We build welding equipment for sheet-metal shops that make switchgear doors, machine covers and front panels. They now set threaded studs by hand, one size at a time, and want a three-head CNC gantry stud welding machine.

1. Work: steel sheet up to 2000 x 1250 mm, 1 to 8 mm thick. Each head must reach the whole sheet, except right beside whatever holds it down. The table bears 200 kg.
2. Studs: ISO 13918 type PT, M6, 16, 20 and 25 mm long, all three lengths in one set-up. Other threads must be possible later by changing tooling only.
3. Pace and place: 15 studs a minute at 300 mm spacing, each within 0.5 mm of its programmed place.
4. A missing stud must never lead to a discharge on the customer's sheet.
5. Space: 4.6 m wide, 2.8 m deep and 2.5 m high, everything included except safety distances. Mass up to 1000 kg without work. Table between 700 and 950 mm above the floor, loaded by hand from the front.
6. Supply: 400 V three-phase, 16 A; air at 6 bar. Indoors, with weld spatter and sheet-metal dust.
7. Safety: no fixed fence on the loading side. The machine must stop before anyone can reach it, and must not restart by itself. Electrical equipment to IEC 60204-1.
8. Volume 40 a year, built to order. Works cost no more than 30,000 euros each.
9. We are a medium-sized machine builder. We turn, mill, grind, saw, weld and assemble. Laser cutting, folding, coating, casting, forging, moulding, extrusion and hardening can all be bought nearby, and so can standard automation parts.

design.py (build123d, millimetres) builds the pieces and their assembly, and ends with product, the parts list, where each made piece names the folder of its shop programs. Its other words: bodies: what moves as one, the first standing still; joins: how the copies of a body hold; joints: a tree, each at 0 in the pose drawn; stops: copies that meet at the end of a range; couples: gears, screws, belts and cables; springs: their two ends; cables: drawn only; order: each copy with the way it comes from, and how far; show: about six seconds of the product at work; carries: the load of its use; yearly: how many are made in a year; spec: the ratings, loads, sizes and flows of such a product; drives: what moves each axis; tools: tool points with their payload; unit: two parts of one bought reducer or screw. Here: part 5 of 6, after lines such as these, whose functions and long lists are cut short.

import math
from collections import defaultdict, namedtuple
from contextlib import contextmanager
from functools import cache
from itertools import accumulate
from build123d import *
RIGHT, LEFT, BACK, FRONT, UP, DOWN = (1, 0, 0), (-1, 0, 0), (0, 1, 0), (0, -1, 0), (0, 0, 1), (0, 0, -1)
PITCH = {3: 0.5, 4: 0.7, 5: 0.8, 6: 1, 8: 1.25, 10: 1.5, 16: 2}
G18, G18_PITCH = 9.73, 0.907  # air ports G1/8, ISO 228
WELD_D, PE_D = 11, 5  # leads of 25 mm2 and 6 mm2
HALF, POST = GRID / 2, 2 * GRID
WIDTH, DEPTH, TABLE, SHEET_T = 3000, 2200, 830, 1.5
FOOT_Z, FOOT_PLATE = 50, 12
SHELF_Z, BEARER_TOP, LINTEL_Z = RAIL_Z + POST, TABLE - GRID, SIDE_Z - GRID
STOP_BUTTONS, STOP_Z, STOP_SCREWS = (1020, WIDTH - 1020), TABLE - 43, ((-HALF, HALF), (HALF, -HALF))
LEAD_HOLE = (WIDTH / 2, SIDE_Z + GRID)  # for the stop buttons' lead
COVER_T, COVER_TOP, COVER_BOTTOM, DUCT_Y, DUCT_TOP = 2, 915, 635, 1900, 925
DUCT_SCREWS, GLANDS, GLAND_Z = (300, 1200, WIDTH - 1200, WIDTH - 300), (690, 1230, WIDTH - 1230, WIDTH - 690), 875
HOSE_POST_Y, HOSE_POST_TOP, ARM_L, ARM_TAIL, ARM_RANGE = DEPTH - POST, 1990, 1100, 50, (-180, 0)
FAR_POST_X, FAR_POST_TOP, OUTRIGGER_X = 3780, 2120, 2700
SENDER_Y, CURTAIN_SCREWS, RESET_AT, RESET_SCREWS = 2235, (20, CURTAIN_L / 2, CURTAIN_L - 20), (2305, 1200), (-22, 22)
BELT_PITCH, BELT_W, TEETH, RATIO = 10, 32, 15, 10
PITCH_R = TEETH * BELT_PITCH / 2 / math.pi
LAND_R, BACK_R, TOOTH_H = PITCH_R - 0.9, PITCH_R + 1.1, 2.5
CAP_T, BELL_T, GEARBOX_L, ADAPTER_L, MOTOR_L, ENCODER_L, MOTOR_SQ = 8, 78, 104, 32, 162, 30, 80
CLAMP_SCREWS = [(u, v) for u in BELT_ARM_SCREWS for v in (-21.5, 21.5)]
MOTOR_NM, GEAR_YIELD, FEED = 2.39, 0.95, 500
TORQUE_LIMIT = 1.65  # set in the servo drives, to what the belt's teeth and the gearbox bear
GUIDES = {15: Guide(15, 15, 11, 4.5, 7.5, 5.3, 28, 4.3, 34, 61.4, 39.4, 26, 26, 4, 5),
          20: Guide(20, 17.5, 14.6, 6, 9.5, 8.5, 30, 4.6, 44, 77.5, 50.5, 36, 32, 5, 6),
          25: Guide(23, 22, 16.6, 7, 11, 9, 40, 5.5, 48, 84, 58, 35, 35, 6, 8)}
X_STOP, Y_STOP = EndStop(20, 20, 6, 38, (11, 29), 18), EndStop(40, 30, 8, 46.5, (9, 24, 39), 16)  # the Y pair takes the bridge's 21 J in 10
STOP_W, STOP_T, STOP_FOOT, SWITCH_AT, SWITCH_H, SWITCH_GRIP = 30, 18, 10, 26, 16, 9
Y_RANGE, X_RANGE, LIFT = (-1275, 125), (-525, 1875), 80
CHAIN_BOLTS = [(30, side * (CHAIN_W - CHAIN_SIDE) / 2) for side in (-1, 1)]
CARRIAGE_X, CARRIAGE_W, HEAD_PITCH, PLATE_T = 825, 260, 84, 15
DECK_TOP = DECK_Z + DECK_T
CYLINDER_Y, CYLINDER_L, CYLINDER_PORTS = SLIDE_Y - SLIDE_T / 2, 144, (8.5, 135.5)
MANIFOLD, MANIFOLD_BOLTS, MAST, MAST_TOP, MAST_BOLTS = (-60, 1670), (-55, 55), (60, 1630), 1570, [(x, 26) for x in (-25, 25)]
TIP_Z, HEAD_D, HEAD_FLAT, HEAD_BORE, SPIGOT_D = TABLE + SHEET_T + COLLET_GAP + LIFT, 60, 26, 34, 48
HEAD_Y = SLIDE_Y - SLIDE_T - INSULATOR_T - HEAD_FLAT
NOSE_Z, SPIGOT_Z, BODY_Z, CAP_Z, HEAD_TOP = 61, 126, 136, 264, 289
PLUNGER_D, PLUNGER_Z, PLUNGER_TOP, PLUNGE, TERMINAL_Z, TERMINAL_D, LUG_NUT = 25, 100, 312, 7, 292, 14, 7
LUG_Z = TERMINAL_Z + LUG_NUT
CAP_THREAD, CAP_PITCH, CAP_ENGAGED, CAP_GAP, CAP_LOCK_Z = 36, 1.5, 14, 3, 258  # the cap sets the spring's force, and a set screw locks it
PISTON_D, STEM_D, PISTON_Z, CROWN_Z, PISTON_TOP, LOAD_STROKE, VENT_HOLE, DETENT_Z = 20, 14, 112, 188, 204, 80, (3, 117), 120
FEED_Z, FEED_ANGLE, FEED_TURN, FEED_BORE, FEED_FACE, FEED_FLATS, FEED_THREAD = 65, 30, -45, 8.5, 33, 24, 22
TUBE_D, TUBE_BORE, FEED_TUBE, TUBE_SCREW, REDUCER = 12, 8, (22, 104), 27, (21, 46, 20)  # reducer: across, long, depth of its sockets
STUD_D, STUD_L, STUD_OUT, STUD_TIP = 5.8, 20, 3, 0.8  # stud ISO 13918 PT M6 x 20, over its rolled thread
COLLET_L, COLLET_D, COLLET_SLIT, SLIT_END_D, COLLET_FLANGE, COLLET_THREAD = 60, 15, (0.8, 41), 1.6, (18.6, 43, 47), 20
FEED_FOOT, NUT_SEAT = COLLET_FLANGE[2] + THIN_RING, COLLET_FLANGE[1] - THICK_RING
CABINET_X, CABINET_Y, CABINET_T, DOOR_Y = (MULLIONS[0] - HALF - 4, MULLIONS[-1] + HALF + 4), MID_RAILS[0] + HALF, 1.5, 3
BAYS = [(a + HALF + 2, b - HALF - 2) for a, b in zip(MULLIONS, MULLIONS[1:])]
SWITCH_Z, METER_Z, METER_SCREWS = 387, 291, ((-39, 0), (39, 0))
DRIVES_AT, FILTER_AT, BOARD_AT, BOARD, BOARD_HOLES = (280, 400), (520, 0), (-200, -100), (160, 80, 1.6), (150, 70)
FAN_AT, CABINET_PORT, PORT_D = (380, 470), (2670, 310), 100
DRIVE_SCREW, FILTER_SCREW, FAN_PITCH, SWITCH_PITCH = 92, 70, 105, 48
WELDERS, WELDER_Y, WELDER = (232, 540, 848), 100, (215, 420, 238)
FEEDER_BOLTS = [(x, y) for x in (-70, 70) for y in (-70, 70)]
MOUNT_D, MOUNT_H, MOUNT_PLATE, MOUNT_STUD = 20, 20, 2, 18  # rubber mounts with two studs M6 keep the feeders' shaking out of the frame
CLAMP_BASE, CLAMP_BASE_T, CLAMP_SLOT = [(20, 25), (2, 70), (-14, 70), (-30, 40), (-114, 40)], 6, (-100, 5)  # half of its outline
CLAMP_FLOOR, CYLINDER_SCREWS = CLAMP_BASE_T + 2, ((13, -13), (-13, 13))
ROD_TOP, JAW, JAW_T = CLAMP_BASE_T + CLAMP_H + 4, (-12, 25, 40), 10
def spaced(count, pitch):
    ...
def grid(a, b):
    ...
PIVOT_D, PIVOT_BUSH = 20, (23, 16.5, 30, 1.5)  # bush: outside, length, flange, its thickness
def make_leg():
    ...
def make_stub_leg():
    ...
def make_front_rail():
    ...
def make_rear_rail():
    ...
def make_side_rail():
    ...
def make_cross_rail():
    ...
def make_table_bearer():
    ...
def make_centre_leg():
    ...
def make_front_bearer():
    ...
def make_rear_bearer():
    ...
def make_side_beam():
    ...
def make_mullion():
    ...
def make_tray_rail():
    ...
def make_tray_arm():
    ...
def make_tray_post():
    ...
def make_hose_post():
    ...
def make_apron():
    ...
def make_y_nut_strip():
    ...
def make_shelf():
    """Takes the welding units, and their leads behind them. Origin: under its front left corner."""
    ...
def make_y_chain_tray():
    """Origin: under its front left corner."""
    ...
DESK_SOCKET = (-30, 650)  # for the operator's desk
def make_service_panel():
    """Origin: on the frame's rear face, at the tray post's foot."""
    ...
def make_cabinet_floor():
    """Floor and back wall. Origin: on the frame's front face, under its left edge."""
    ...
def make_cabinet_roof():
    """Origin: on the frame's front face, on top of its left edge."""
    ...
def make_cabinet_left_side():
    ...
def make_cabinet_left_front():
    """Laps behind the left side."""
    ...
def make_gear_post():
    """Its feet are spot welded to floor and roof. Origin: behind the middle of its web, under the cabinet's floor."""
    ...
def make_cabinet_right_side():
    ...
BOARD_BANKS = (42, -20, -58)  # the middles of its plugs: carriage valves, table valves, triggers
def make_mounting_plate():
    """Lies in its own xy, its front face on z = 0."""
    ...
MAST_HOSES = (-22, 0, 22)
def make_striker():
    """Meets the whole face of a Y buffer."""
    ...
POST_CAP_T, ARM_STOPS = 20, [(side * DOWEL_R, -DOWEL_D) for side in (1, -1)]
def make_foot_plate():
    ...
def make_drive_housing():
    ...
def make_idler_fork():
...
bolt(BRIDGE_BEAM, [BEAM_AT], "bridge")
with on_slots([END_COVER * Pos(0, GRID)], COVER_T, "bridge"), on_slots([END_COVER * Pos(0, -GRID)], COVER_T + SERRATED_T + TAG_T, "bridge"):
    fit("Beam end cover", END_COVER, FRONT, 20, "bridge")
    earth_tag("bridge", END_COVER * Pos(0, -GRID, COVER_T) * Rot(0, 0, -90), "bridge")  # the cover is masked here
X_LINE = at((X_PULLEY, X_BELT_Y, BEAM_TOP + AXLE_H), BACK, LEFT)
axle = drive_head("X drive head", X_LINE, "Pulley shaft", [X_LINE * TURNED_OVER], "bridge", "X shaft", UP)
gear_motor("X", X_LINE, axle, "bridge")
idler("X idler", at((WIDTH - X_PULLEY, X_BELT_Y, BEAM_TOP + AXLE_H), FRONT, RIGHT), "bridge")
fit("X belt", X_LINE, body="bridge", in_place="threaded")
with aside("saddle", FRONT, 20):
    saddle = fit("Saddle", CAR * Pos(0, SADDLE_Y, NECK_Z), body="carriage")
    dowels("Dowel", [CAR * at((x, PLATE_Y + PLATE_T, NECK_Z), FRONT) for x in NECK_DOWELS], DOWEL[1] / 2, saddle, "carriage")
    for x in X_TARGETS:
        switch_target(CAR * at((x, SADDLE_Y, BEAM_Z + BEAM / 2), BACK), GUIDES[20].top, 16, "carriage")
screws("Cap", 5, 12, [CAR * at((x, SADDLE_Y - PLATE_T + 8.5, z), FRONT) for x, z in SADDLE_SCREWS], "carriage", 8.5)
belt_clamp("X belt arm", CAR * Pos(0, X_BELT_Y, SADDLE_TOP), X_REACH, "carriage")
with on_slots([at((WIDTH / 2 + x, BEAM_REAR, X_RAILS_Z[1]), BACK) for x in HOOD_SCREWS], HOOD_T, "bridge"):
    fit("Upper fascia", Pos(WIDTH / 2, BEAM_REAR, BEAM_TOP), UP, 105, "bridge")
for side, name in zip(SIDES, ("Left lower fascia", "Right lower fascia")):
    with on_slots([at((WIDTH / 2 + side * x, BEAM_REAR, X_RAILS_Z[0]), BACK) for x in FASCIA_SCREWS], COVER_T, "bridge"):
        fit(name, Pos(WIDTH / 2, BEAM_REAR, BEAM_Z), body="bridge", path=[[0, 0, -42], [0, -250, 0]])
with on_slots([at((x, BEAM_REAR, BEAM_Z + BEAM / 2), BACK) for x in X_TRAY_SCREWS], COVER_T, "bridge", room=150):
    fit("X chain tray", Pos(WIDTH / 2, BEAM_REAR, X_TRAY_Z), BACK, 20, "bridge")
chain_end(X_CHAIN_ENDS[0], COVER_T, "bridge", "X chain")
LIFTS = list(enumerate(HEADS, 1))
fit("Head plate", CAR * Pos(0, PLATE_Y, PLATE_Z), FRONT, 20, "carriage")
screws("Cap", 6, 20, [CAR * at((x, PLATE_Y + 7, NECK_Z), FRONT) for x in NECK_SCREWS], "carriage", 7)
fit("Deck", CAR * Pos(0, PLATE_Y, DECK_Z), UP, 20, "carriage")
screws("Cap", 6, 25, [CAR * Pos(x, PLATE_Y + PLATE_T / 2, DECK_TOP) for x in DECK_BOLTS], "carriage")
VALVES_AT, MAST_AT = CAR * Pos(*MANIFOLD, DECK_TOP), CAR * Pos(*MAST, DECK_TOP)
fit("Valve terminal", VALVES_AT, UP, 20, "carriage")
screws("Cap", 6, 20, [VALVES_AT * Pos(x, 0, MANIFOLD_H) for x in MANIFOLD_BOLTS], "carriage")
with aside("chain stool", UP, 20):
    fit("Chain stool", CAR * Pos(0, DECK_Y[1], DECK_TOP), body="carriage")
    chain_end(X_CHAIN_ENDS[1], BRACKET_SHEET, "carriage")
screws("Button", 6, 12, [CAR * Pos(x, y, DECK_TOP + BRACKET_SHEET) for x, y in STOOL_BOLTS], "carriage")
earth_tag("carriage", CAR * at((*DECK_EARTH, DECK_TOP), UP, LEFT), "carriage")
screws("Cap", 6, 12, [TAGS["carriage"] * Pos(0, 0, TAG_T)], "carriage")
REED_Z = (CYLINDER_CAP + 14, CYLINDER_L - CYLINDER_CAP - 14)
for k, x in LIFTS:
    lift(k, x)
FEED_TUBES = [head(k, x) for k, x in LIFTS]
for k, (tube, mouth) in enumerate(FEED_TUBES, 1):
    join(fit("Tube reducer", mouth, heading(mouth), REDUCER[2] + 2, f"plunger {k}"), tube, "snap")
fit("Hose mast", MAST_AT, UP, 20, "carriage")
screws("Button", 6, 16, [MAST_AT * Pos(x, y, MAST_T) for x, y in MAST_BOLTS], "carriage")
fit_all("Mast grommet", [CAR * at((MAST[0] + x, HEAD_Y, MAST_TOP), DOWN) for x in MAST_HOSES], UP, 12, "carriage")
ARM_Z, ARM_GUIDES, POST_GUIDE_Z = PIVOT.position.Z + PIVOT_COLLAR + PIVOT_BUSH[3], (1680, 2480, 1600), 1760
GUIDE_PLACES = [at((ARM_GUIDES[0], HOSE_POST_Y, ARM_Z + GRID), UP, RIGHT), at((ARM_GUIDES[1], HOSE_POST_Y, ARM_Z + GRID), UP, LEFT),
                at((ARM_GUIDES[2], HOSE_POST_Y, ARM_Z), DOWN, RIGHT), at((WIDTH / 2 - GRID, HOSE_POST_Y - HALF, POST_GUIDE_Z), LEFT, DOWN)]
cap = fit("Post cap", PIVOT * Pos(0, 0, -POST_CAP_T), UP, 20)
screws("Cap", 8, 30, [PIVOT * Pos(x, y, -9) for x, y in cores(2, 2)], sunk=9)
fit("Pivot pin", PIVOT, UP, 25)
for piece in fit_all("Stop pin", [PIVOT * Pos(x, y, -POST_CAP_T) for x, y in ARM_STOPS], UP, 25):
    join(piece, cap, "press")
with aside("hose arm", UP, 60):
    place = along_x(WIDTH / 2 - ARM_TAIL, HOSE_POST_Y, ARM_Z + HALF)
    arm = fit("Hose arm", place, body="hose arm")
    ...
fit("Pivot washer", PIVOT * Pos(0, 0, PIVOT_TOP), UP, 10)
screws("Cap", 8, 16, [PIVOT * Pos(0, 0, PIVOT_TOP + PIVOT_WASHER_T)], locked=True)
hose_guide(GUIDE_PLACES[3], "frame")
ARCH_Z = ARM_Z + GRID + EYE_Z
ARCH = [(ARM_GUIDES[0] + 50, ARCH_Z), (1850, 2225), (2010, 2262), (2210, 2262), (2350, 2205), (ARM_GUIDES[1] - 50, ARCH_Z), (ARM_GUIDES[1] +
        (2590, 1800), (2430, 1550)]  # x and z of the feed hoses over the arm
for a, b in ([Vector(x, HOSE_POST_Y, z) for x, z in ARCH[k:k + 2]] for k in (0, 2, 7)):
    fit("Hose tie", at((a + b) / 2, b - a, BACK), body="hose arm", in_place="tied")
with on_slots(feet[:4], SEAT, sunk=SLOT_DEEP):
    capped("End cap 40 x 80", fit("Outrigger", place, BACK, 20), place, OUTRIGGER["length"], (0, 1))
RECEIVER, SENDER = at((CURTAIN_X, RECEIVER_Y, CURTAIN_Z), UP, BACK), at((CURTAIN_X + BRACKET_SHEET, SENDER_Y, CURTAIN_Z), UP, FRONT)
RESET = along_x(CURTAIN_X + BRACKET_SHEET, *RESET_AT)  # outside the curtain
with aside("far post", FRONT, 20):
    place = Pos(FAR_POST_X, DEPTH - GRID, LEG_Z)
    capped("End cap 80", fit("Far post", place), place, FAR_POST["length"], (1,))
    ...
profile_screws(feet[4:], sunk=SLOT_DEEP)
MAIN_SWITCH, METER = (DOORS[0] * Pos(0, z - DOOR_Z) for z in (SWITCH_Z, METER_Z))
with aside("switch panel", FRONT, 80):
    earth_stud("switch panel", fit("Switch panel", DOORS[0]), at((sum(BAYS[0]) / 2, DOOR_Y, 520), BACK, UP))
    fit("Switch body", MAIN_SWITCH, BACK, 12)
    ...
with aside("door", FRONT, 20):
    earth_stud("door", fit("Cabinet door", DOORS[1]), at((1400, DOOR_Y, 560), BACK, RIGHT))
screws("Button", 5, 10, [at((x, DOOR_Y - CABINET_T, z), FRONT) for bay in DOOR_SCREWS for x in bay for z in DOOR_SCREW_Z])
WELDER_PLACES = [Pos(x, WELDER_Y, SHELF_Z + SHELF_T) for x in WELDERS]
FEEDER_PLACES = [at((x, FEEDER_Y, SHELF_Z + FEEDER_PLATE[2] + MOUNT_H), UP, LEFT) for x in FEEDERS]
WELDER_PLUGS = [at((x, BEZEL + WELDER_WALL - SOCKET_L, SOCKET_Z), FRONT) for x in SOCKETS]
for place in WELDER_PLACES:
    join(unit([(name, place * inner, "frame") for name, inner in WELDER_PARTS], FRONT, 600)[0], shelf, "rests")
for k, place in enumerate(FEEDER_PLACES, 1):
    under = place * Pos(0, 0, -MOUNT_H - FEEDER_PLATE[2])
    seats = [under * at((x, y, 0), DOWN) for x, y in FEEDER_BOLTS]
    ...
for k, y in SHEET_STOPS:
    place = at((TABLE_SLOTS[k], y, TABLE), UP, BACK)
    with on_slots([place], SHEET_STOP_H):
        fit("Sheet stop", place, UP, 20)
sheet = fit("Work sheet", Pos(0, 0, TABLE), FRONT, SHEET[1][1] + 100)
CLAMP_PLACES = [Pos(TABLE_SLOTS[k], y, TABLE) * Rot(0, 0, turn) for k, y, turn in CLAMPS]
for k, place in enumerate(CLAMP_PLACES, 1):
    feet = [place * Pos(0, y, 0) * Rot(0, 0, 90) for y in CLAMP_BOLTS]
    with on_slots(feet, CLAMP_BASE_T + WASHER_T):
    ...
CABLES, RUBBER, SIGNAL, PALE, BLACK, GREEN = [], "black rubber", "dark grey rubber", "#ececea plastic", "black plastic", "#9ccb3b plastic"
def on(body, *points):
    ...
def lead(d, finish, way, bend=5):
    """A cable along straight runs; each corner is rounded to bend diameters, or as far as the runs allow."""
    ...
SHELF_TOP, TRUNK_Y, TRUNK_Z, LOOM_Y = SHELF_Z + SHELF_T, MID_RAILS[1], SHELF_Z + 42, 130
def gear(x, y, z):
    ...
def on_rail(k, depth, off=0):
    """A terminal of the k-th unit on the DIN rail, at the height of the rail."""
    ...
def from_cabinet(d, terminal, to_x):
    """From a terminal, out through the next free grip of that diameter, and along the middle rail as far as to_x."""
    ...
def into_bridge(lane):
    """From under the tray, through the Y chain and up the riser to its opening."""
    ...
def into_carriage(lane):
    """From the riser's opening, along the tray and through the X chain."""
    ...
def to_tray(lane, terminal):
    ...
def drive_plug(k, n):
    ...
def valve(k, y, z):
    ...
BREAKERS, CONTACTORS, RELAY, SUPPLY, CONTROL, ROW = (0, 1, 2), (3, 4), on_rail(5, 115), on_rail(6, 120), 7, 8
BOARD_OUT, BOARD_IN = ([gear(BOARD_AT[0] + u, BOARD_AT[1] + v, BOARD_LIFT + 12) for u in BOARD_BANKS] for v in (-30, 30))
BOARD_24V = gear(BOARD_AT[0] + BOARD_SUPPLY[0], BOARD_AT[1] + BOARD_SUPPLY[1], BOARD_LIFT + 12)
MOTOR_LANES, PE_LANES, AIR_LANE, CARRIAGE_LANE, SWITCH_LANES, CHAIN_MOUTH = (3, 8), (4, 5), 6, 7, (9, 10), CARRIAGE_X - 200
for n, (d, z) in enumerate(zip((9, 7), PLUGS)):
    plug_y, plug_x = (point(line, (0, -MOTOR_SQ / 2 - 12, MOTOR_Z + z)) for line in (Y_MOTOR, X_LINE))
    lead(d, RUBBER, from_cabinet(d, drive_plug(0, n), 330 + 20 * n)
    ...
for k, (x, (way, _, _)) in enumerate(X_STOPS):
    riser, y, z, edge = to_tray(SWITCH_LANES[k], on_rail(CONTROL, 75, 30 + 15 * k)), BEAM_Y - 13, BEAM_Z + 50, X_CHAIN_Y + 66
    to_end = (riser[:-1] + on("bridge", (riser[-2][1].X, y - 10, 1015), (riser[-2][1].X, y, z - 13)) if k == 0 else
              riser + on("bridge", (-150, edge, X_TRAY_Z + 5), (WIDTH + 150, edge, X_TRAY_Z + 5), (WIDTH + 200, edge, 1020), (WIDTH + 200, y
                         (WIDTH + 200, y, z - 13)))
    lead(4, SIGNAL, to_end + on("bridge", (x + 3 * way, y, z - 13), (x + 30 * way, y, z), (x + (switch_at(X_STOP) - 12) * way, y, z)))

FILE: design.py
# Heads: weld lead, feed hose, air and reed switches
for n, (k, x) in enumerate(LIFTS):
    x, off, plunger = CARRIAGE_X + x, 13 * (n - 1), f"plunger {k}"
    socket, lug = point(WELDER_PLACES[n] * WELDER_PLUGS[0], (0, 0, PLUG_L)), (x, HEAD_Y - LUG_REACH, TIP_Z + LUG_Z + LUG_BARREL[1])
    lead(WELD_D, RUBBER, on("frame", socket, (socket.X, 20 - off, socket.Z - 8), (102 - off, 22 - off, SHELF_TOP + 10), (102 - off, 720 + off, SHELF_TOP + 10))
         + into_bridge(n) + into_carriage(n) + on("carriage", (CARRIAGE_X - 175 + off, 1640, 1440 + off), (CARRIAGE_X - 170 + off, 1440, 1390 + off),
                                                  (x, 1440, 1390 + off)) + on(plunger, (x, lug[1], lug[2] + 60), lug))
    mouth, mast, y = FEED_TUBES[n][1] * Pos(0, 0, REDUCER[1] - REDUCER[2]), CARRIAGE_X + MAST[0] + MAST_HOSES[n], HOSE_POST_Y + HOSE_PITCH * (n - 1)
    eye, outlet = point(GUIDE_PLACES[3], (0, 0, EYE_Z)), point(FEEDER_PLACES[n], (0, 150, 250))
    lead(HOSE_D, PALE, on("frame", outlet, (outlet.X, outlet.Y, 620 + off), (eye.X, y - HALF, 560 + off),
                          (eye.X, y - HALF, 860), (eye.X, y - HALF, eye.Z - 60), (eye.X, y - HALF, eye.Z + 110))
         + on("hose arm", (ARM_GUIDES[0] - 150, y - 130, ARCH_Z - 90), (ARM_GUIDES[0] - 70, y, ARCH_Z), *[(u, y, z) for u, z in ARCH])
         + on("bridge", (2130, y - 320, 1540))
         + on("carriage", (1500, y - 320, 1715), (mast, HEAD_Y, MAST_TOP + 130), (mast, HEAD_Y, MAST_TOP - 130))
         + on(plunger, (x + 70, HEAD_Y - 70, 1300), point(mouth, (0, 0, 60)), mouth.position), 30)
    for port, (z, way) in enumerate(zip(CYLINDER_PORTS, (1, -1))):
        start = Vector(x, CYLINDER_Y + CYLINDER_D, DECK_TOP + z + 22 * way)
        end = point(VALVES_AT, VALVE_PORTS[n][port])
        lead(6, PALE, on("carriage", start, start + Vector(0, 0, 28 * way), (end.X, 1602, DECK_TOP + 50 + 25 * port), (end.X, 1610, end.Z), end))
    pilot, end = Vector(x + 16, CYLINDER_Y + CYLINDER_D, DECK_TOP + CYLINDER_PORTS[0]), point(VALVES_AT, VALVE_PORTS[3 + n][0])
    tee = pilot + (-11, 0, CYLINDER_PORTS[1] - CYLINDER_PORTS[0] - 17)  # the pilot air is teed off at the upper port
    lead(4, PALE, on("carriage", pilot, pilot + (24, 0, 0), tee + (35, 0, 0), tee))
    lead(4, PALE, on("carriage", end, (end.X, 1615, end.Z), (x - 26, 1600, 1490), (x - 26, 1480, 1490))
         + on(plunger, (x, HEAD_Y, TIP_Z + PLUNGER_TOP + THROTTLE_L + 60), (x, HEAD_Y, TIP_Z + PLUNGER_TOP + THROTTLE_L)), 12)
    for z in REED_Z:
        end = valve(n, 22, 62)
        lead(4, SIGNAL, on("carriage", (x + 4, CYLINDER_Y - 17, DECK_TOP + z), (x + 24, CYLINDER_Y - 17, DECK_TOP + z), (x + 24, 1590, DECK_TOP + z + 20),
                           (end.X, 1615, DECK_TOP + 90), (end.X, end.Y, DECK_TOP + 90), end))

# Welding units and feeders
EARTH_TAPS = [point(EARTH, (x, 18, 28)) for x in EARTH_WAYS]
for n, place in enumerate(WELDER_PLACES):
    off, gap = 14 * (n - 1), WELDERS[n] + WELDER[0] / 2 + 45
    trigger, earth = (point(place * plug, (0, 0, PLUG_L)) for plug in WELDER_PLUGS[1:])
    tap, back = EARTH_TAPS[-1 - n], point(place, (40, WELDER[1], 70))
    lead(WELD_D, RUBBER, on("frame", earth, (earth.X, 10, earth.Z), (gap, 10, SHELF_TOP + 25), (gap, 600 + off, SHELF_TOP + 10),
                            (490 + off, 640 + off, SHELF_TOP + 10), (490 + off, TRUNK_Y - 70, SHELF_TOP + 90), (tap.X, tap.Y, SHELF_TOP + 90), tap))
    lead(6, RUBBER, from_cabinet(6, on_rail(ROW, 50, 10 * n), 440 + off) + on("frame", (440 + off, 570, SHELF_TOP + 25), (gap - 25, 550, SHELF_TOP + 25),
                                                                           (gap - 25, 30, SHELF_TOP + 70), (trigger.X, 25, trigger.Z + 10), trigger))
    lead(9, RUBBER, from_cabinet(9, on_rail(BREAKERS[1], 75, 18 * (n - 1)), 395 + off)
         + on("frame", (395 + off, 700 + off, back.Z), (back.X, 620 + off, back.Z), back))
    inlet = point(FEEDER_PLACES[n], (-70, 85, 50))
    lead(7, RUBBER, from_cabinet(7, on_rail(BREAKERS[2], 75, 18 * (n - 1)), inlet.X) + on("frame", inlet))
    for k, port in enumerate(VALVE_PORTS[n]):  # to the escapement: one line sets a stud before the hose, the other blows it on
        start, end = point(TABLE_VALVES, port), point(FEEDER_PLACES[n], (0, 170, 110 + 10 * k + 20 * n))
        lead(6, PALE, on("frame", start, (start.X, start.Y, end.Z), (end.X, start.Y + 60, end.Z), end), 15)

# Clamps: earth lead and air
LYING = TABLE + 8
ACROSS = [[(620, 1640), (300, 1650), (290, 1390)], [(1150, 1700), (230, 1720), (200, 1000), (270, 680)],
          [(1800, 1640), (2030, 1620), (2040, 1440)], [(2330, 1600), (2800, 1500), (2830, 560), (2330, 500), (2100, 770)]]
for n, (x, place, across) in enumerate(zip(GLANDS, CLAMP_PLACES, ACROSS)):
    tap, lug = EARTH_TAPS[3 - n], point(place, (-38, 0, ROD_TOP + JAW_T + 7))
    under = [(x - 60, 1700, SHELF_TOP + 20), (x, 1990, 480), (x, 1990, GLAND_Z), (x, DUCT_Y - 110, GLAND_Z)]
    lead(WELD_D, RUBBER, on("frame", tap, (tap.X, tap.Y, tap.Z + 90), (tap.X, tap.Y + 160, tap.Z + 60), *under, *[(u, v, LYING) for u, v in across])
         + on(f"clamp {n + 1}", point(place, (-90, 0, ROD_TOP + JAW_T + 7)), lug), 25)
    port = point(Y_FITTINGS[n // 2], (0, BRANCHES[n % 2], BRANCH_L))
    lead(4, BLACK, on("frame", port, (port.X, port.Y, tap.Z + 60), (port.X, tap.Y + 160, tap.Z + 60), *[(u, v, w - 8) for u, v, w in under],
                      *[(u + 9, v + 9, LYING - 5) for u, v in across], point(place, (CLAMP_BASE[-1][0] - 10, 0, 14)), point(place, (-HALF, 0, 14))), 60)

# Supply, Y limit switches, pressure switch, desk, stop circuit
INLET_TAIL, SWITCH_BACK = point(INLET, (60, 0, 85)), point(MAIN_SWITCH, (0, 0, -70))
lead(13, RUBBER, from_cabinet(13, SWITCH_BACK, 1500)
     + on("frame", (1400, 1380, TRUNK_Z), (1200, 1380, 122), (200, 1330, 122), (140, 720, 122), (-70, 740, 118), (INLET_TAIL.X, 1050, LOW - 10), INLET_TAIL),
     10)
lead(8, SIGNAL, from_cabinet(8, on_rail(ROW, 50, -40), 1300) + on("frame", (1260, 1340, TRUNK_Z), (1160, 1340, LOW), point(TABLE_VALVES, (8, 22, 62))))
for k, (y, way) in enumerate(Y_STOPS):
    y, leg = y + way[1] * (switch_at(Y_STOP) + 8), (POST + 8, DEPTH - POST - 8)[k]
    low, raised = SHELF_TOP + 8, SHELF_TOP + 25
    to_leg = ([(250, 1000, low), (70, 1000, low), (70, 740, low), (110, 700, raised), (110, 600, raised)] if k == 0 else
              [(250, 1380, low), (70, 1380, low), (110, 1900, low)])
    lead(4, SIGNAL, from_cabinet(4, on_rail(CONTROL, 75, 15 * k), 260 - 10 * k)
         + on("frame", *to_leg, (110, leg, raised), (HALF, leg, 330), (HALF, leg, 600), (1, leg, 640), (1, leg, 702), (1, y - 14 * way[1], 702), (7, y, 702)))
PRESSURE, DUMP, DESK = point(REGULATOR, (-22, -25, 50)), point(REGULATOR, (AIR_MODULE_X, -25, 47)), Vector(DESK_SOCKET[0], DEPTH - 8, DESK_SOCKET[1])
for k, (terminal, end) in enumerate([(on_rail(CONTROL, 75, 60), PRESSURE), (RELAY + (-15, 0, -8), DUMP)]):
    x, z = 130 + 6 * k, SHELF_Z + 20
    lead(4, SIGNAL, from_cabinet(4, terminal, x + 150) + on("frame", (x + 150, 1900, z), (x, DEPTH - POST, z), (x, end.Y, z), (end.X, end.Y, z), end))
lead(7, SIGNAL, from_cabinet(7, on_rail(ROW, 50, -20), 370)
     + on("frame", (370, 1750, TRUNK_Z), (290, 2050, 400), (240, 2105, 592), (DESK.X, 2105, 592), (DESK.X, 2140, DESK.Z), DESK))
for k, (d, end) in enumerate([(5, point(SENDER, (0, HALF, 0))), (5, point(RESET, (0, -RESET_BOX[1] / 2, 10))), (6, point(RECEIVER, (0, HALF, 0)))]):
    y, z = DEPTH + 12 + 8 * k, SHELF_Z + 4
    lead(d, SIGNAL, from_cabinet(d, RELAY + (8 * k, 0, 0), 0)[:-1] + on("frame", (OUTRIGGER_X + 60 - 8 * k, y, z), (end.X - 90, y, z), (end.X, end.Y, z), end))
for side, x in zip(SIDES, STOP_BUTTONS):
    hole = LEAD_HOLE[0] + 2.2 * side
    lead(4, SIGNAL, on("frame", (x - 11 * side, -30, STOP_Z), (x - 60 * side, -30, STOP_Z), (hole + 80 * side, -30, LEAD_HOLE[1]), (hole, -30, LEAD_HOLE[1]),
                       (hole, 90, LEAD_HOLE[1]), (hole, 90, 600), (RELAY.X + 5 * side, RELAY.Y - 60, 600), RELAY + Vector(5 * side, 0, 15)))

# Protective earth: a lead of its own from the terminal row to each tag
PE = on_rail(ROW, 50, 45)
for name, way in {"cabinet": on("frame", PE + (-8, 0, 8), (PE.X - 8, 190, PE.Z + 8), (1400, 190, 560), (CABINET_X[0] + 60, 400, 520)),
                  "door": on("frame", PE + (0, 0, 8), (PE.X, 180, PE.Z + 8), (1750, 90, 330), (1600, 60, 330)),
                  "switch panel": on("frame", PE + (0, 0, 16), (PE.X, 200, PE.Z + 16), (1400, 150, 620), (sum(BAYS[0]) / 2, 100, 620)),
                  "frame": from_cabinet(PE_D, PE - (0, 0, 8), 0)[:-2] + on("frame", (CABINET_PORT[0] + 30, 760, LOW + HALF)),
                  "bridge": to_tray(PE_LANES[0], PE - (0, 0, 16))[:-2],
                  "carriage": to_tray(PE_LANES[1], PE - (8, 0, 16)) + into_carriage(PE_LANES[1])}.items():
    lead(PE_D, GREEN, way + on(way[-1][0], point(TAGS[name], (TAG_L + 50, 0, 3.5)), point(TAGS[name], (TAG_L, 0, 3.5))))
lead(PE_D, GREEN, on("frame", SWITCH_BACK + (18, 0, 0), (SWITCH_BACK.X + 18, 220, SWITCH_Z), (PE.X - 8, 220, PE.Z), PE - (8, 0, 0)))

# Inside the cabinet
FILTER, FAN_LEAD = gear(*FILTER_AT, 60), point(FAN, (-60, 0, 20))
lead(12, RUBBER, on("frame", SWITCH_BACK + Vector(0, 0, 18), (SWITCH_BACK.X, 175, SWITCH_BACK.Z + 18), (FILTER.X, 175, FILTER.Z - 30),
                    FILTER + Vector(0, 0, -30)))
FUSED = on_rail(BREAKERS[2], 75, -9) - (0, 0, 16)
lead(4, SIGNAL, on("frame", FUSED, (FUSED.X, 230, FUSED.Z), (SWITCH_BACK.X, 160, METER_Z), point(METER, (0, 0, CABINET_T - 55))))
lead(4, SIGNAL, on("frame", SUPPLY + Vector(20, 0, 0), (SUPPLY.X + 20, 90, SUPPLY.Z), (FAN_LEAD.X, 90, FAN_LEAD.Z), FAN_LEAD))
TOP = Vector(0, 0, 16)
for k, (d, a, b) in enumerate([(12, FILTER + TOP, on_rail(CONTACTORS[0], 90, -10) + TOP), (8, FILTER + TOP * 2, on_rail(BREAKERS[2], 75) + TOP),
                               (8, on_rail(CONTACTORS[0], 90, 12), on_rail(CONTACTORS[1], 90, 12)),
                               *[(8, on_rail(CONTACTORS[1], 90, -12 * n) + TOP, on_rail(BREAKERS[n], 75) + TOP) for n in (0, 1)],
                               *[(8, on_rail(BREAKERS[0], 75, 18 * n), drive_plug(n, 2)) for n in (0, 1)],
                               (6, on_rail(BREAKERS[2], 75, 18) + TOP, SUPPLY + TOP),
                               *[(4, RELAY - TOP, on_rail(n, 90) - TOP) for n in CONTACTORS], (4, SUPPLY - TOP, RELAY + TOP * 2),
                               (4, SUPPLY, on_rail(CONTROL, 75, -60)), (4, RELAY - TOP * 2, BOARD_24V),
                               *[(6, on_rail(CONTROL, 75, 40 + 20 * n) + TOP, drive_plug(n, 2) + Vector(0, 0, 10)) for n in (0, 1)],
                               *[pair for n in range(len(BOARD_BANKS)) for pair in ((7, on_rail(CONTROL, 75, -15 - 15 * n), BOARD_IN[n]),
                                                                                    (7, BOARD_OUT[n], on_rail(ROW, 50, 40 - 10 * n)))],
                               (4, RELAY + (15, 0, 24), on_rail(CONTROL, 75, -40) + TOP), (6, RELAY + (15, 0, -24), on_rail(ROW, 50, -20) - TOP / 2),
                               *[(5, RELAY + (-15, 0, 16 + 8 * n), drive_plug(n, 2) - (0, 0, 10)) for n in (0, 1)],
                               (6, on_rail(CONTROL, 75, -10) + TOP, on_rail(ROW, 50) + TOP),
                               (4, RELAY + (15, 0, -32), on_rail(CONTROL, 75, -60) - TOP * 2)]):  # feeds the trigger outputs
    y = min(a.Y, b.Y, RELAY.Y if a.X < FILTER.X else drive_plug(0, 0).Y) - 4 * d - 5 * (k % 4)
    lead(d, SIGNAL, on("frame", a, (a.X, y, a.Z), (b.X, y, b.Z), b))


# ---------------------------------------------------------------- product

AL, PROFILE, STEEL, YELLOW, WHITE, GREY = "aluminium 6061-T6", "aluminium 6063-T6", "steel DC01", "#f7c400 paint", "#f1f0ee paint", "#a9abb0 paint"


def made(material, finish, *names, **more):
    return {name: {"folder": name.lower().replace(" ", "_"), "material": material, "finish": finish, **more} for name in names}


def bought(what, parts, **more):
    """parts: name: (material, finish, grams, threads ...)."""
    return {name: {"bought": what, "material": material, "finish": finish, "grams": grams, **({"threads": sum(threads, [])} if threads else {}), **more}
            for name, (material, finish, grams, *threads) in parts.items()}


def threads(d, mouths, way, length, pitch=None, male=False):
    return [{"male": male, "d": d, "pitch": pitch or PITCH[d], "from": xyz(p), "to": xyz(Vector(p) + Vector(way) * length)} for p in mouths]


def block_threads(size):
    g = GUIDES[size]
    return threads(g.thread, [(x, y, g.top) for x, y in block_screws(size)], DOWN, g.deep)


def pinch_threads(name):
    size, hubs = PINCHES[name]
    return threads(size, [(PINCH_R, -0.75, z) for z in hubs], FRONT, 9)


ORIGIN = [(0, 0, 0)]
STANDARD = {"Foot nut": "ISO4032 M16", "Nut M6": "ISO4032 M6", "Rod nut": "ISO4035 M10x1.25", "Lug nut": "ISO4035 M14x1", "Washer": "ISO7089 M6",
            "Clinch nut": "CLINCH M5", "Clinch stand-off": "STANDOFF M5x20", "Pin set screw": "ISO4026 M3x4", "Tube set screw": "ISO4026 M4x6",
            "O-ring": "ORING 17x1.5", "Shaft bearing inner": "BEARING 6004", "Shaft bearing outer": "BEARING 6004", "Idler bearing inner": "BEARING 6001",
            "Idler bearing outer": "BEARING 6001", "Small washer": "ISO7089 M4", "Cap set screw": "ISO4026 M4x12", "Dowel": "ISO2338 6x20",
            "Small dowel": "ISO2338 4x10"}
SCREW_KINDS = {"Cap": "ISO4762", "Button": "ISO7380", "Countersunk": "ISO10642"}
PIECES = {
    **made(PROFILE, "aluminium", "Leg", "Stub leg", "Front rail", "Rear rail", "Side rail", "Cross rail", "Front bearer", "Rear bearer", "Side beam", "Mullion",
           "Table bearer", "Centre leg", "Tray rail", "Tray arm", "Tray post", "Hose post", "Hose arm", "Far post", "Outrigger", "Upright", "Bridge beam",
           "Table plank", "Apron"),
    **made(AL, "aluminium", "Y nut strip", "X nut strip"),
    **made("mild steel S235", "blackened steel", "Foot plate", threads=threads(16, ORIGIN, UP, FOOT_PLATE)),
    **made("mild steel S235", "black paint", "Chain bracket"),
    **made("mild steel S235", "zinc steel", "Clamp base", "Striker"),
    **made(STEEL, "black paint", "Beam end cover"),
    **made(STEEL, YELLOW, "Upper side cover", "Lower side cover"),
    **made("aluminium 5052-H32", YELLOW, "Upper fascia", "Left lower fascia", "Right lower fascia"),
    **made("aluminium 5052-H32", "aluminium", "Rear duct", "X chain tray", "Hose mast", "Chain stool", "Mounting plate", "Curtain bracket", "Feeder plate"),
    **made("aluminium 5052-H32", WHITE, "Cable riser"),
    **made(STEEL, GREY, "Shelf", "Y chain tray", "Service panel"),
    **made(STEEL, WHITE, "Cabinet floor", "Cabinet roof", "Cabinet left side", "Cabinet left front", "Cabinet right side", "Gear post", "Cabinet door",
           "Switch panel"),
    **made(AL, "aluminium", "Post cap", threads=threads(PIVOT_D, ORIGIN, UP, POST_CAP_T, 1.5)),
    **made(AL, "aluminium", "Loading piston", "Idler fork", "Bell housing", "Truck plate", "Y belt arm", "X belt arm", "Saddle", "Head plate", "Deck", "Slide",
           "Stop block", "Y stop block", "Sheet stop"),
    **made(AL, "black paint", "Drive housing", "Bearing cap", "Truck foot"),
    **made(AL, YELLOW, "Head body", threads=threads(CAP_THREAD, [(0, 0, CAP_Z)], DOWN, CAP_Z - CAP_TAPPED, CAP_PITCH)),
    **made("acetal (POM)", BLACK, "Head cap", threads=threads(CAP_THREAD, [(0, 0, CAP_FOOT)], UP, CAP_ENGAGED, CAP_PITCH, True)),
    **made("acetal (POM)", BLACK, "Head nose", "Hose guide"),
    **made("phenolic laminate", "#4a3426 plastic", "Insulator"),
    **made("copper", "nickel", "Earth jaw"),
    **made("steel C45", "steel", "Through shaft", "Pulley shaft"),
    **made("steel C45", "blackened steel", "Idler pin", "Idler spacer", "Pulley spacer"),
    **made("tool steel O1", "steel", "Loading pin"),
    **made("phosphor bronze", "bronze", "Guide bush", "Spring bush", "Collet"),
    **made("brass C360", "brass", "Thin length ring", "Thick length ring"),
    **made("spring steel", "steel", "Plunger spring", "Return spring"),
    **made("alloy steel 42CrMo4", "blackened steel", "Pivot pin", threads=threads(PIVOT_D, [(0, 0, PIVOT_END)], UP, -PIVOT_END - PIVOT_RELIEF[1], 1.5, True)),
    **made("FR4", "green plastic", "Output board"),
    **made("steel C45", "steel", "Plunger", threads=threads(FEED_THREAD, [(0, 0, PLUNGER_Z)], UP, PISTON_Z - PLUNGER_Z, 1)),
    **made("brass C360", "nickel", "Feed piece", threads=threads(FEED_THREAD, [(0, 0, PLUNGER_Z + RELIEF_L)], UP, PISTON_Z - PLUNGER_Z - RELIEF_L, 1, True)
           + threads(COLLET_THREAD, [(0, 0, FEED_FOOT)], UP, NUT_TOP - FEED_FOOT, 1, True)),
    **made("brass C360", "nickel", "Feed tube"),
    **made("brass C360", "nickel", "Collet nut", threads=threads(COLLET_THREAD, [(0, 0, FEED_FOOT)], UP, NUT_TOP - FEED_FOOT, 1)),

    **{name: {"bought": f"{SCREW_KINDS[name.split()[0]]} {name.split()[2].rstrip(',')}"} for name in PLACES if " screw M" in name},
    **{name: {"bought": what} for name, what in STANDARD.items()},
    **bought("quarter-turn nut M6 for slot 8, head 16 long", {"Slot nut": ("mild steel", "zinc steel", 5, threads(6, [(0, 0, -0.5)], DOWN, 9))}),
    **bought("mounting nut M22 x 1.5", {"Nose nut": ("mild steel", "zinc steel", 30, threads(22, ORIGIN, UP, 8, 1.5))}),
    **bought("cable gland M25 with bend guard", {"Gland": ("PA6", BLACK, 25, threads(25, ORIGIN, DOWN, 10, 1.5, True))}),
    **bought("gland lock nut M25 x 1.5", {"Gland nut": ("PA6", BLACK, 4, threads(25, ORIGIN, UP, 6, 1.5))}),
    **bought("hexagon stand-off M3 x 10, male and female",
             {"Board pillar": ("brass", "brass", 2, threads(3, ORIGIN, DOWN, 6, male=True), threads(3, [(0, 0, BOARD_LIFT)], DOWN, 7))}),
    **bought("large washer ISO7093 M8, 24 x 2, zinc steel", {"Pivot washer": ("mild steel", "zinc steel", 6)}),
    **bought("serrated lock washer DIN 6798 A M6", {"Serrated washer": ("spring steel", "zinc steel", 0.4)}),
    **bought("wave spring washer with gap, for a 42 bore, 35 inside, 0.4 thick, 3 high, 130 N at 1.5",
             {"Wave spring": ("spring steel", "blackened steel", 1.2)}, flexible=True),
    **bought("flanged composite bush 20 x 23 x 16.5, flange 30", {"Pivot bush": ("mild steel", "steel", 16)}),
    **bought("hardened dowel pin 10 m6 x 30, steel, ISO 8734", {"Stop pin": ("hardened steel, 60 HRC", "steel", 18.5)}),
    **bought("hardened dowel pin 10 m6 x 40, steel, ISO 8734", {"Tail pin": ("hardened steel, 60 HRC", "steel", 24.7)}),
    **bought("parallel key DIN 6885 A 8 x 7 x 32", {"Key": ("steel C45", "steel", 13)}),
    **bought("levelling foot M16 x 80, base 80",
             {"Foot stud": ("mild steel", "zinc steel", 190, threads(16, [(0, 0, FOOT_HEX)], UP, 80, male=True)), "Foot base": ("PA6", BLACK, 75)}),
    **bought("profile end cap 40 x 40, ribbed pegs", {"End cap 40": ("PA6", BLACK, 7)}),
    **bought("profile end cap 40 x 80, ribbed pegs", {"End cap 40 x 80": ("PA6", BLACK, 14)}),
    **bought("profile end cap 80 x 80, ribbed pegs", {"End cap 80": ("PA6", "light grey plastic", 28)}),
    **bought("profile end cap 80 x 120, ribbed pegs", {"End cap 80 x 120": ("PA6", BLACK, 42)}),
    **bought("profile end cap 120 x 120, ribbed pegs", {"End cap 120": ("PA6", BLACK, 62)}),
    **bought("profile end cap 60 x 90, ribbed pegs", {"Apron cap": ("PA6", BLACK, 35)}),
    **bought("profile rail and carriage 25, standard, 26.5 kN",
             {"Y rail": ("bearing steel", "steel", 6040), "Y block": ("bearing steel", "steel", 510, block_threads(25))}),
    **bought("profile rail and carriage 20, standard, 17.8 kN",
             {"X rail": ("bearing steel", "steel", 6010), "X block": ("bearing steel", "steel", 300, block_threads(20))}),
    **bought("profile rail and carriage 15, standard, 11.4 kN",
             {"Z rail": ("bearing steel", "steel", 380), "Z block": ("bearing steel", "steel", 180, block_threads(15))}),
    **bought("timing pulley AT10, 15 teeth, 32 wide, bore 24 with keyway", {"Drive pulley": ("aluminium", "aluminium", 115)}),
    **bought("timing idler AT10, 15 teeth, 32 wide, for two bearings 6001", {"Idler pulley": ("aluminium", "aluminium", 110)}),
    **bought("timing belt AT10, 32 wide, steel cord, open, 3950 long", {"Y belt": ("TPU", "#e6e2d6 plastic", 720)}, flexible=True),
    **bought("timing belt AT10, 32 wide, steel cord, open, 6890 long", {"X belt": ("TPU", "#e6e2d6 plastic", 1250)}, flexible=True),
    **bought("belt clamp plate AT10, 32 wide, 160 long",
             {"Belt clamp": ("aluminium", "aluminium", 270, threads(6, [(x, y, LAND_R - BACK_R) for x, y in CLAMP_SCREWS], DOWN, CLAMP_T))}),
    **bought("jaw coupling 40 x 50, clamping hubs 20, 26 N m, 52 N m peak", {"Coupling": ("aluminium", "aluminium", 150, pinch_threads("Coupling"))}),
    **bought("line shaft 2820 long, clamping hubs 20, 26 N m, 52 N m peak", {"Line shaft": ("aluminium", "aluminium", 2500, pinch_threads("Line shaft"))}),
    **bought("planetary gearbox 80, 10:1, 40 N m, 5 arcmin", {
        "Gearbox housing": ("steel", "#1f3fae paint", 1350, threads(6, [(x, y, 0) for x, y in GEARBOX_SCREWS], UP, 14)),
        "Gearbox adapter": ("aluminium", "aluminium", 400, threads(5, [(x, y, ADAPTER_L) for x, y in MOTOR_SCREWS], DOWN, 11)),
        "Gearbox output": ("steel", "steel", 700), "Gearbox input": ("steel", "steel", 300, pinch_threads("Gearbox input"))}),
    **bought("AC servo motor 80, 230 V 750 W, 2.39 N m, 3000 rpm, 17-bit encoder", {
        "Motor case": ("aluminium", "black paint", 1950), "Motor rotor": ("steel", "steel", 900),
        "Y encoder": ("PA6", "#f2c200 plastic", 150), "X encoder": ("PA6", "dark grey plastic", 150)}),
    **bought("rubber buffer 20 x 20, M6", {"Buffer": ("rubber", "black rubber", 12, threads(6, ORIGIN, DOWN, STOP_T, male=True))}),
    **bought("rubber buffer 40 x 30 on a steel plate, M8, 55 Shore A",
             {"Y buffer": ("rubber", "black rubber", 70, threads(8, ORIGIN, DOWN, STOP_T, male=True))}),
    **bought("inductive limit switch 24 V, range 4, NC", {"Limit switch": ("PBT", BLACK, 30)}),
    **bought("cable chain 36 x 120, pitch 50, radius 122, two dividers, ends with strain relief combs; between them Y 24 links, X 40 links", {
        "Chain end": ("PA6", BLACK, 260, threads(6, [(x, y, 0) for x, y in CHAIN_BOLTS], UP, 15)),
        "Y chain": ("PA6", BLACK, 1800), "X chain": ("PA6", BLACK, 2900)}),
    **bought("round air cylinder ISO 6432, 25 x 80, magnetic piston, 10 bar", {
        "Lift cylinder": ("stainless steel", "stainless steel", 210, threads(22, ORIGIN, DOWN, 22, 1.5, True),
                          threads(G18, [(0, CYLINDER_D / 2, z) for z in CYLINDER_PORTS], FRONT, 7, G18_PITCH)),
        "Lift rod": ("stainless steel", "chrome", 115, threads(ROD_D, [(0, 0, -ROD_SHOULDER)], DOWN, ROD_THREAD, 1.25, True))}),
    **bought("one-way flow control G1/8, 6 mm tube", {"Flow control": ("brass", "nickel", 20, threads(G18, ORIGIN, DOWN, 6, G18_PITCH, True))}),
    **bought("flow control G1/8 with pilot check, 6 mm tube", {"Holding valve": ("brass", "nickel", 25, threads(G18, ORIGIN, DOWN, 6, G18_PITCH, True))}),
    **bought("one-way flow control G1/8, meter-in, 4 mm tube", {"Pin throttle": ("brass", "nickel", 16, threads(G18, ORIGIN, DOWN, 6, G18_PITCH, True))}),
    **bought("garter spring, bore 7.2, coil 2.4, wire 0.45, 8.5 N at a bore of 9.6",
             {"Garter spring": ("stainless spring steel 301", "stainless steel", 0.5)}, flexible=True),
    **bought("rubber terminal boot for a 25 mm2 angle lug", {"Terminal boot": ("rubber", "black rubber", 10)}),
    **bought("push-in pneumatic reducer, 12 to 10 mm tube", {"Tube reducer": ("PBT", PALE, 14)}),
    **bought("reed switch 24 V with clip for a 25 bore", {"Reed switch": ("PA6", BLACK, 6)}),
    **bought("valve terminal, three 5/2 and three 3/2 solenoid valves 24 V 1 W, eight sensor inputs",
             {"Valve terminal": ("aluminium", "dark grey plastic", 750, threads(5, sum(VALVE_PORTS, []), BACK, 5))}),
    **bought("push-in pneumatic Y fitting M5, swivelling, two 4 mm tubes", {"Y fitting": ("PBT", BLACK, 6, threads(5, ORIGIN, DOWN, 4, male=True))}),
    **bought("air service unit G1/4, 10 bar: lockable shut-off valve, filter regulator with gauge and pressure switch, soft-start dump valve 24 V 2 W", {
        "Air regulator": ("aluminium", GREY, 1020, threads(6, [(x, 0, 0) for x in REGULATOR_BOLTS], UP, 11))}),
    **bought("guided clamp cylinder 25 x 10, air closes, spring opens, 10 bar", {
        "Clamp cylinder": ("aluminium", "aluminium", 120, threads(5, [(x, y, CLAMP_BASE_T) for x, y in CYLINDER_SCREWS], UP, 15)),
        "Clamp rod": ("stainless steel", "chrome", 45, threads(6, [(0, 0, ROD_TOP)], DOWN, 14))}),
    **bought("tube cable lug 25 mm2, M14, 90 degrees", {"Weld lug": ("copper", "nickel", 25)}),
    **bought("tube cable lug 25 mm2, M6", {"Earth lug": ("copper", "nickel", 15)}),
    **bought("weld stud ISO 13918 PT M6 x 20", {"Stud": ("mild steel", "copper", 5)}),
    **bought("weld stud M6 x 10, ISO 13918 PT, steel 4.8, copper plated",
             {"Earth stud": ("mild steel", "copper", 2, threads(6, [(0, 0, 2)], UP, EARTH_STUD_L - 2, male=True))}),
    **bought("insulated ring cable lug 6 mm2, M6", {"Earth tag": ("copper", "nickel", 2)}),
    **bought("steel sheet 1.5 with studs, the work", {"Work sheet": ("mild steel", "stainless steel", 15200)}, prop=True),
    **bought("vibratory stud feeder with escapement, 230 V 100 W",
             {"Feeder base": ("cast iron", "dark grey paint", 15000, threads(6, [(x, y, 0) for x, y in FEEDER_BOLTS], UP, MOUNT_STUD + 2)),
              "Feeder bowl": ("stainless steel", "stainless steel", 3000)}),
    **bought("rubber buffer mount 20 x 20 M6, two studs 18 mm", {
        "Mount lower plate": ("mild steel", "zinc steel", 8.6, threads(6, ORIGIN, DOWN, MOUNT_STUD, male=True)),
        "Mount rubber": ("rubber, 55 Shore A", "black rubber", 5.6),
        "Mount upper plate": ("mild steel", "zinc steel", 8.6, threads(6, [(0, 0, MOUNT_H)], UP, MOUNT_STUD, male=True))}),
    **bought("capacitor-discharge stud welding unit 132 mF, 230 V 800 W", {
        "Welder chassis": ("mild steel", "black paint", 2200), "Welder case": ("mild steel", YELLOW, 2600), "Welder handle": ("PA6", BLACK, 70),
        "Welder knob": ("ABS", "dark grey plastic", 15), "Welder plug": ("brass", "nickel", 45),
        "Welder display": ("PC", "light grey plastic", 20), "Capacitor bank": ("aluminium", "blue plastic", 3800),
        "Charging transformer": ("mild steel", "blackened steel", 5300)}),
    **bought("emergency stop button 22 mm, 40 mm head, twist release, 2 NC, flanged",
             {"Stop collar": ("PA6", "#f2c200 plastic", 60), "Stop button": ("PA6", "#e8502a plastic", 20)}),
    **bought("rubber cable entry plate for a 100 hole, 29 grips", {"Entry plate": ("rubber", "black rubber", 45)}),
    **bought("slot plug for slot 8, 30 long", {"Slot plug": ("PA6", BLACK, 2)}),
    **bought("hook and loop cable tie, 16 wide", {"Hose tie": ("PA6", "grey plastic", 2)}),
    **bought("cable hoop 76 x 76 for slot 8", {"Cable hoop": ("PA6", BLACK, 14)}),
    **bought("panel socket M23, 17 poles, thread M25", {"Desk socket": ("brass", "nickel", 70, threads(25, ORIGIN, DOWN, 10, 1.5, True))}),
    **bought("rubber grommet for a 16 hole", {"Roof grommet": ("rubber", "black rubber", 1)}),
    **bought("rubber grommet for a 16 hole in 6 mm sheet", {"Mast grommet": ("rubber", "black rubber", 1)}),
    **bought("flanged rubber sleeve 12 x 10 x 44", {"Cable sleeve": ("rubber", "black rubber", 2)}),
    **bought("mains inlet plug IEC 60309, 400 V 16 A, 3P + N + earth", {"Mains inlet": ("PA6", "grey plastic", 280)}),
    **bought("earth distribution block, 7 ways 25 mm2", {"Earth block": ("PA6", BLACK, 650)}),
    **bought("safety light curtain sensor 24 V, 1500 high, range 60 m, receiver",
             {"Light curtain": ("aluminium", YELLOW, 2100, threads(6, [(0, 0, z) for z in CURTAIN_SCREWS], BACK, 11))}),
    **bought("safety light curtain sensor 24 V, 1500 high, range 60 m, sender",
             {"Curtain sender": ("aluminium", YELLOW, 2100, threads(6, [(0, 0, z) for z in CURTAIN_SCREWS], BACK, 11))}),
    **bought("push button 22 mm, 1 NO, in its box", {"Reset box": ("PC", "light grey plastic", 130, threads(6, [(0, v, 0) for v in RESET_SCREWS], UP, 11)),
                                                     "Reset button": ("PA6", "blue plastic", 15)}),
    **bought("DIN rail 35 x 7.5", {"DIN rail": ("mild steel", "zinc steel", 240)}),
    **bought("circuit breaker 3 poles 400 V C10, with rail clip", {"Breaker": ("PA6", "light grey plastic", 350)}),
    **bought("contactor 400 V 18 A, coil 24 V 5 W, with rail clip", {"Contactor": ("PA6", "dark grey plastic", 490)}),
    **bought("safety relay 24 V 4 W, two double inputs, monitored manual reset, instant and delayed contacts, with rail clip",
             {"Stop relay": ("PA6", "#f2c200 plastic", 340)}),
    **bought("power supply 230 V to 24 V 10 A, with rail clip", {"Power supply": ("aluminium", "aluminium", 1000)}),
    **bought("CNC controller 24 V 10 W, 2 axes, 24 inputs, 16 outputs in four separately fed groups, with rail clip",
             {"Controller": ("ABS", "dark grey plastic", 550)}),
    **bought("terminal row with earth terminals and 24 V fuse terminals, with rail clip", {"Terminal row": ("PA6", "grey plastic", 220)}),
    **bought("servo drive 230 V 750 W, 5.5 A, 16.9 A peak, quick stop and safe torque off", {"Servo drive": ("aluminium", "dark grey plastic", 1300)}),
    **bought("mains filter 400 V 16 A", {"Mains filter": ("mild steel", "zinc steel", 750)}),
    **bought("fan 120 x 38, 24 V 5 W", {"Fan": ("PBT", BLACK, 240, threads(4, [(x, y, 0) for x, y in grid(FAN_PITCH, FAN_PITCH)], UP, 11))}),
    **bought("main switch 400 V 25 A, 4 poles, lockable", {
        "Switch body": ("PA6", BLACK, 190, threads(4, [(x, 0, 0) for x in spaced(2, SWITCH_PITCH)], DOWN, 10)), "Switch plate": ("PA6", "#f2c200 plastic", 25),
        "Switch handle": ("PA6", "#d8281c plastic", 30)}),
    **bought("panel voltmeter 400 V", {"Meter": ("ABS", "#1c2a5a plastic", 200, threads(3, [(x, y, 0) for x, y in METER_SCREWS], UP, 6))}),
}
PULL, PEAK_PULL = (round(torque * RATIO * GEAR_YIELD / PITCH_R * 1000, -1) for torque in (MOTOR_NM, MOTOR_NM * TORQUE_LIMIT))
TOUCH = round(LIFT - (TIP_Z - STUD_OUT - STUD_TIP - TABLE - SHEET_T), 1)  # how far the sheet pushes the plunger back
TURN_PER_MM = 360 / (TEETH * BELT_PITCH)
X_AXLE, Y_AXLE = xyz(X_LINE.position), xyz(Y_LINES[0].position)
HEAD_AXES = [(k, [CARRIAGE_X + x, HEAD_Y, TIP_Z]) for k, x in LIFTS]


def hinge(name, on, place, axis):
    return {"name": name, "type": "hinge", "on": on, "moves": name, "at": place, "axis": axis}


def slide_joint(name, on, moves, place, axis, limits, **more):
    return {"name": name, "type": "slide", "on": on, "moves": moves, "at": place, "axis": axis, "range": list(limits), **more}


def weld_at(x, y, k):
    return [{"move": {"X": x, "Y": y, "hose arm": y / 40}, "seconds": 1.3},
            {"move": {f"lift {k}": -LIFT, f"plunger {k}": TOUCH}, "seconds": 0.35},
            {"move": {f"lift {k}": 0, f"plunger {k}": 0, f"pin {k}": LOAD_STROKE}, "seconds": 0.35},
            {"move": {f"pin {k}": 0}, "seconds": 0.2}]


def placed(name, piece):
    return [place * piece for place in PLACES[name]]


if __name__ == "__main__":
    assembly = Compound(children=[
        *placed("Side rail", make_side_rail()),  # Side rail
        *placed("Cross rail", make_cross_rail()),  # Cross rail
        *placed("Leg", make_leg()),  # Leg
        *placed("Front rail", make_front_rail()),  # Front rail
        *placed("Rear rail", make_rear_rail()),  # Rear rail
        *placed("Stub leg", make_stub_leg()),  # Stub leg
        *placed("Mullion", make_mullion()),  # Mullion
        *placed("Foot plate", make_foot_plate()),  # Foot plate
        *placed("Foot stud", make_foot_stud()),  # Foot stud
        *placed("Foot base", make_foot_base()),  # Foot base
        *placed("Foot nut", make_foot_nut()),  # Foot nut
        *placed("Slot nut", make_slot_nut()),  # Slot nut
        *placed("Shelf", make_shelf()),  # Shelf
        *placed("Mains inlet", make_mains_inlet()),  # Mains inlet
        *placed("Earth block", make_earth_block()),  # Earth block
        *placed("Valve terminal", make_valve_terminal()),  # Valve terminal
        *placed("Y fitting", make_y_fitting()),  # Y fitting
        *placed("Cable hoop", make_cable_hoop()),  # Cable hoop
        *placed("Serrated washer", make_serrated_washer()),  # Serrated washer
        *placed("Earth tag", make_earth_tag()),  # Earth tag
        *placed("Cabinet floor", make_cabinet_floor()),  # Cabinet floor
        *placed("Clinch nut", make_clinch_nut()),  # Clinch nut
        *placed("Clinch stand-off", make_clinch_stand_off()),  # Clinch stand-off
        *placed("Cabinet left side", make_cabinet_left_side()),  # Cabinet left side
        *placed("Cabinet left front", make_cabinet_left_front()),  # Cabinet left front
        *placed("Gear post", make_gear_post()),  # Gear post
        *placed("Cabinet right side", make_cabinet_right_side()),  # Cabinet right side
        *placed("Earth stud", make_earth_stud()),  # Earth stud
        *placed("Nut M6", make_nut_m6()),  # Nut M6
        *placed("Cabinet roof", make_cabinet_roof()),  # Cabinet roof
        *placed("Entry plate", make_entry_plate()),  # Entry plate
        *placed("Roof grommet", make_roof_grommet()),  # Roof grommet
        *placed("Fan", make_fan()),  # Fan
        *placed("Mounting plate", make_mounting_plate()),  # Mounting plate
        *placed("DIN rail", make_din_rail()),  # DIN rail
        *placed("Breaker", make_breaker()),  # Breaker
        *placed("Contactor", make_contactor()),  # Contactor
        *placed("Stop relay", make_stop_relay()),  # Stop relay
        *placed("Power supply", make_power_supply()),  # Power supply
        *placed("Controller", make_controller()),  # Controller
        *placed("Terminal row", make_terminal_row()),  # Terminal row
        *placed("Servo drive", make_servo_drive()),  # Servo drive
        *placed("Mains filter", make_mains_filter()),  # Mains filter
        *placed("Board pillar", make_board_pillar()),  # Board pillar
        *placed("Output board", make_output_board()),  # Output board
        *placed("Side beam", make_side_beam()),  # Side beam
        *placed("Y nut strip", make_y_nut_strip()),  # Y nut strip
        *placed("Y rail", make_y_rail()),  # Y rail
        *placed("Y block", make_y_block()),  # Y block
        *placed("Stop block", make_stop_block()),  # Stop block
        *placed("Buffer", make_buffer()),  # Buffer
        *placed("Y stop block", make_y_stop_block()),  # Y stop block
        *placed("Y buffer", make_y_buffer()),  # Y buffer
        *placed("Slot plug", make_slot_plug()),  # Slot plug
        *placed("Limit switch", make_limit_switch()),  # Limit switch
        *placed("End cap 80 x 120", make_end_cap_80_x_120()),  # End cap 80 x 120
        *placed("Front bearer", make_front_bearer()),  # Front bearer
        *placed("Rear bearer", make_rear_bearer()),  # Rear bearer
        *placed("Hose post", make_hose_post()),  # Hose post
        *placed("Washer", make_washer()),  # Washer
        *placed("Table bearer", make_table_bearer()),  # Table bearer
        *placed("Centre leg", make_centre_leg()),  # Centre leg
        *placed("Apron", make_apron()),  # Apron
        *placed("Apron cap", make_apron_cap()),  # Apron cap
        *placed("Stop collar", make_stop_collar()),  # Stop collar
        *placed("Stop button", make_stop_button()),  # Stop button
        *placed("Cable sleeve", make_cable_sleeve()),  # Cable sleeve
        *placed("Tray arm", make_tray_arm()),  # Tray arm
        *placed("Tray rail", make_tray_rail()),  # Tray rail
        *placed("End cap 40 x 80", make_end_cap_40_x_80()),  # End cap 40 x 80
        *placed("Tray post", make_tray_post()),  # Tray post
        *placed("End cap 40", make_end_cap_40()),  # End cap 40
        *placed("Y chain tray", make_y_chain_tray()),  # Y chain tray
        *placed("Chain end", make_chain_end()),  # Chain end
        *placed("Y chain", make_y_chain()),  # Y chain
        *placed("X chain", make_x_chain()),  # X chain
        *placed("Service panel", make_service_panel()),  # Service panel
        *placed("Air regulator", make_air_regulator()),  # Air regulator
        *placed("Desk socket", make_desk_socket()),  # Desk socket
        *placed("Gland nut", make_gland_nut()),  # Gland nut
        *placed("Drive housing", make_drive_housing()),  # Drive housing
        *placed("Drive pulley", make_drive_pulley()),  # Drive pulley
        *placed("Through shaft", make_through_shaft()),  # Through shaft
        *placed("Key", make_key()),  # Key
        *placed("Pulley spacer", make_pulley_spacer()),  # Pulley spacer
        *placed("Shaft bearing inner", make_shaft_bearing_inner()),  # Shaft bearing inner
        *placed("Shaft bearing outer", make_shaft_bearing_outer()),  # Shaft bearing outer
        *placed("Bearing cap", make_bearing_cap()),  # Bearing cap
        *placed("Wave spring", make_wave_spring()),  # Wave spring
        *placed("Line shaft", make_line_shaft()),  # Line shaft
        *placed("Pulley shaft", make_pulley_shaft()),  # Pulley shaft
        *placed("Gearbox housing", make_gearbox_housing()),  # Gearbox housing
        *placed("Gearbox adapter", make_gearbox_adapter()),  # Gearbox adapter
        *placed("Gearbox output", make_gearbox_output()),  # Gearbox output
        *placed("Gearbox input", make_gearbox_input()),  # Gearbox input
        *placed("Coupling", make_coupling()),  # Coupling
        *placed("Bell housing", make_bell_housing()),  # Bell housing
        *placed("Motor case", make_motor_case()),  # Motor case
        *placed("Y encoder", make_y_encoder()),  # Y encoder
        *placed("Motor rotor", make_motor_rotor()),  # Motor rotor
        *placed("Idler fork", make_idler_fork()),  # Idler fork
        *placed("Idler pulley", make_idler_pulley()),  # Idler pulley
        *placed("Idler bearing inner", make_idler_bearing_inner()),  # Idler bearing inner
        *placed("Idler bearing outer", make_idler_bearing_outer()),  # Idler bearing outer
        *placed("Idler spacer", make_idler_spacer()),  # Idler spacer
        *placed("Idler pin", make_idler_pin()),  # Idler pin
        *placed("Y belt", make_y_belt()),  # Y belt
        *placed("Truck foot", make_truck_foot()),  # Truck foot
        *placed("Truck plate", make_truck_plate()),  # Truck plate
        *placed("Dowel", make_dowel()),  # Dowel
        *placed("Striker", make_striker()),  # Striker
        *placed("Belt clamp", make_belt_clamp()),  # Belt clamp
        *placed("Y belt arm", make_y_belt_arm()),  # Y belt arm
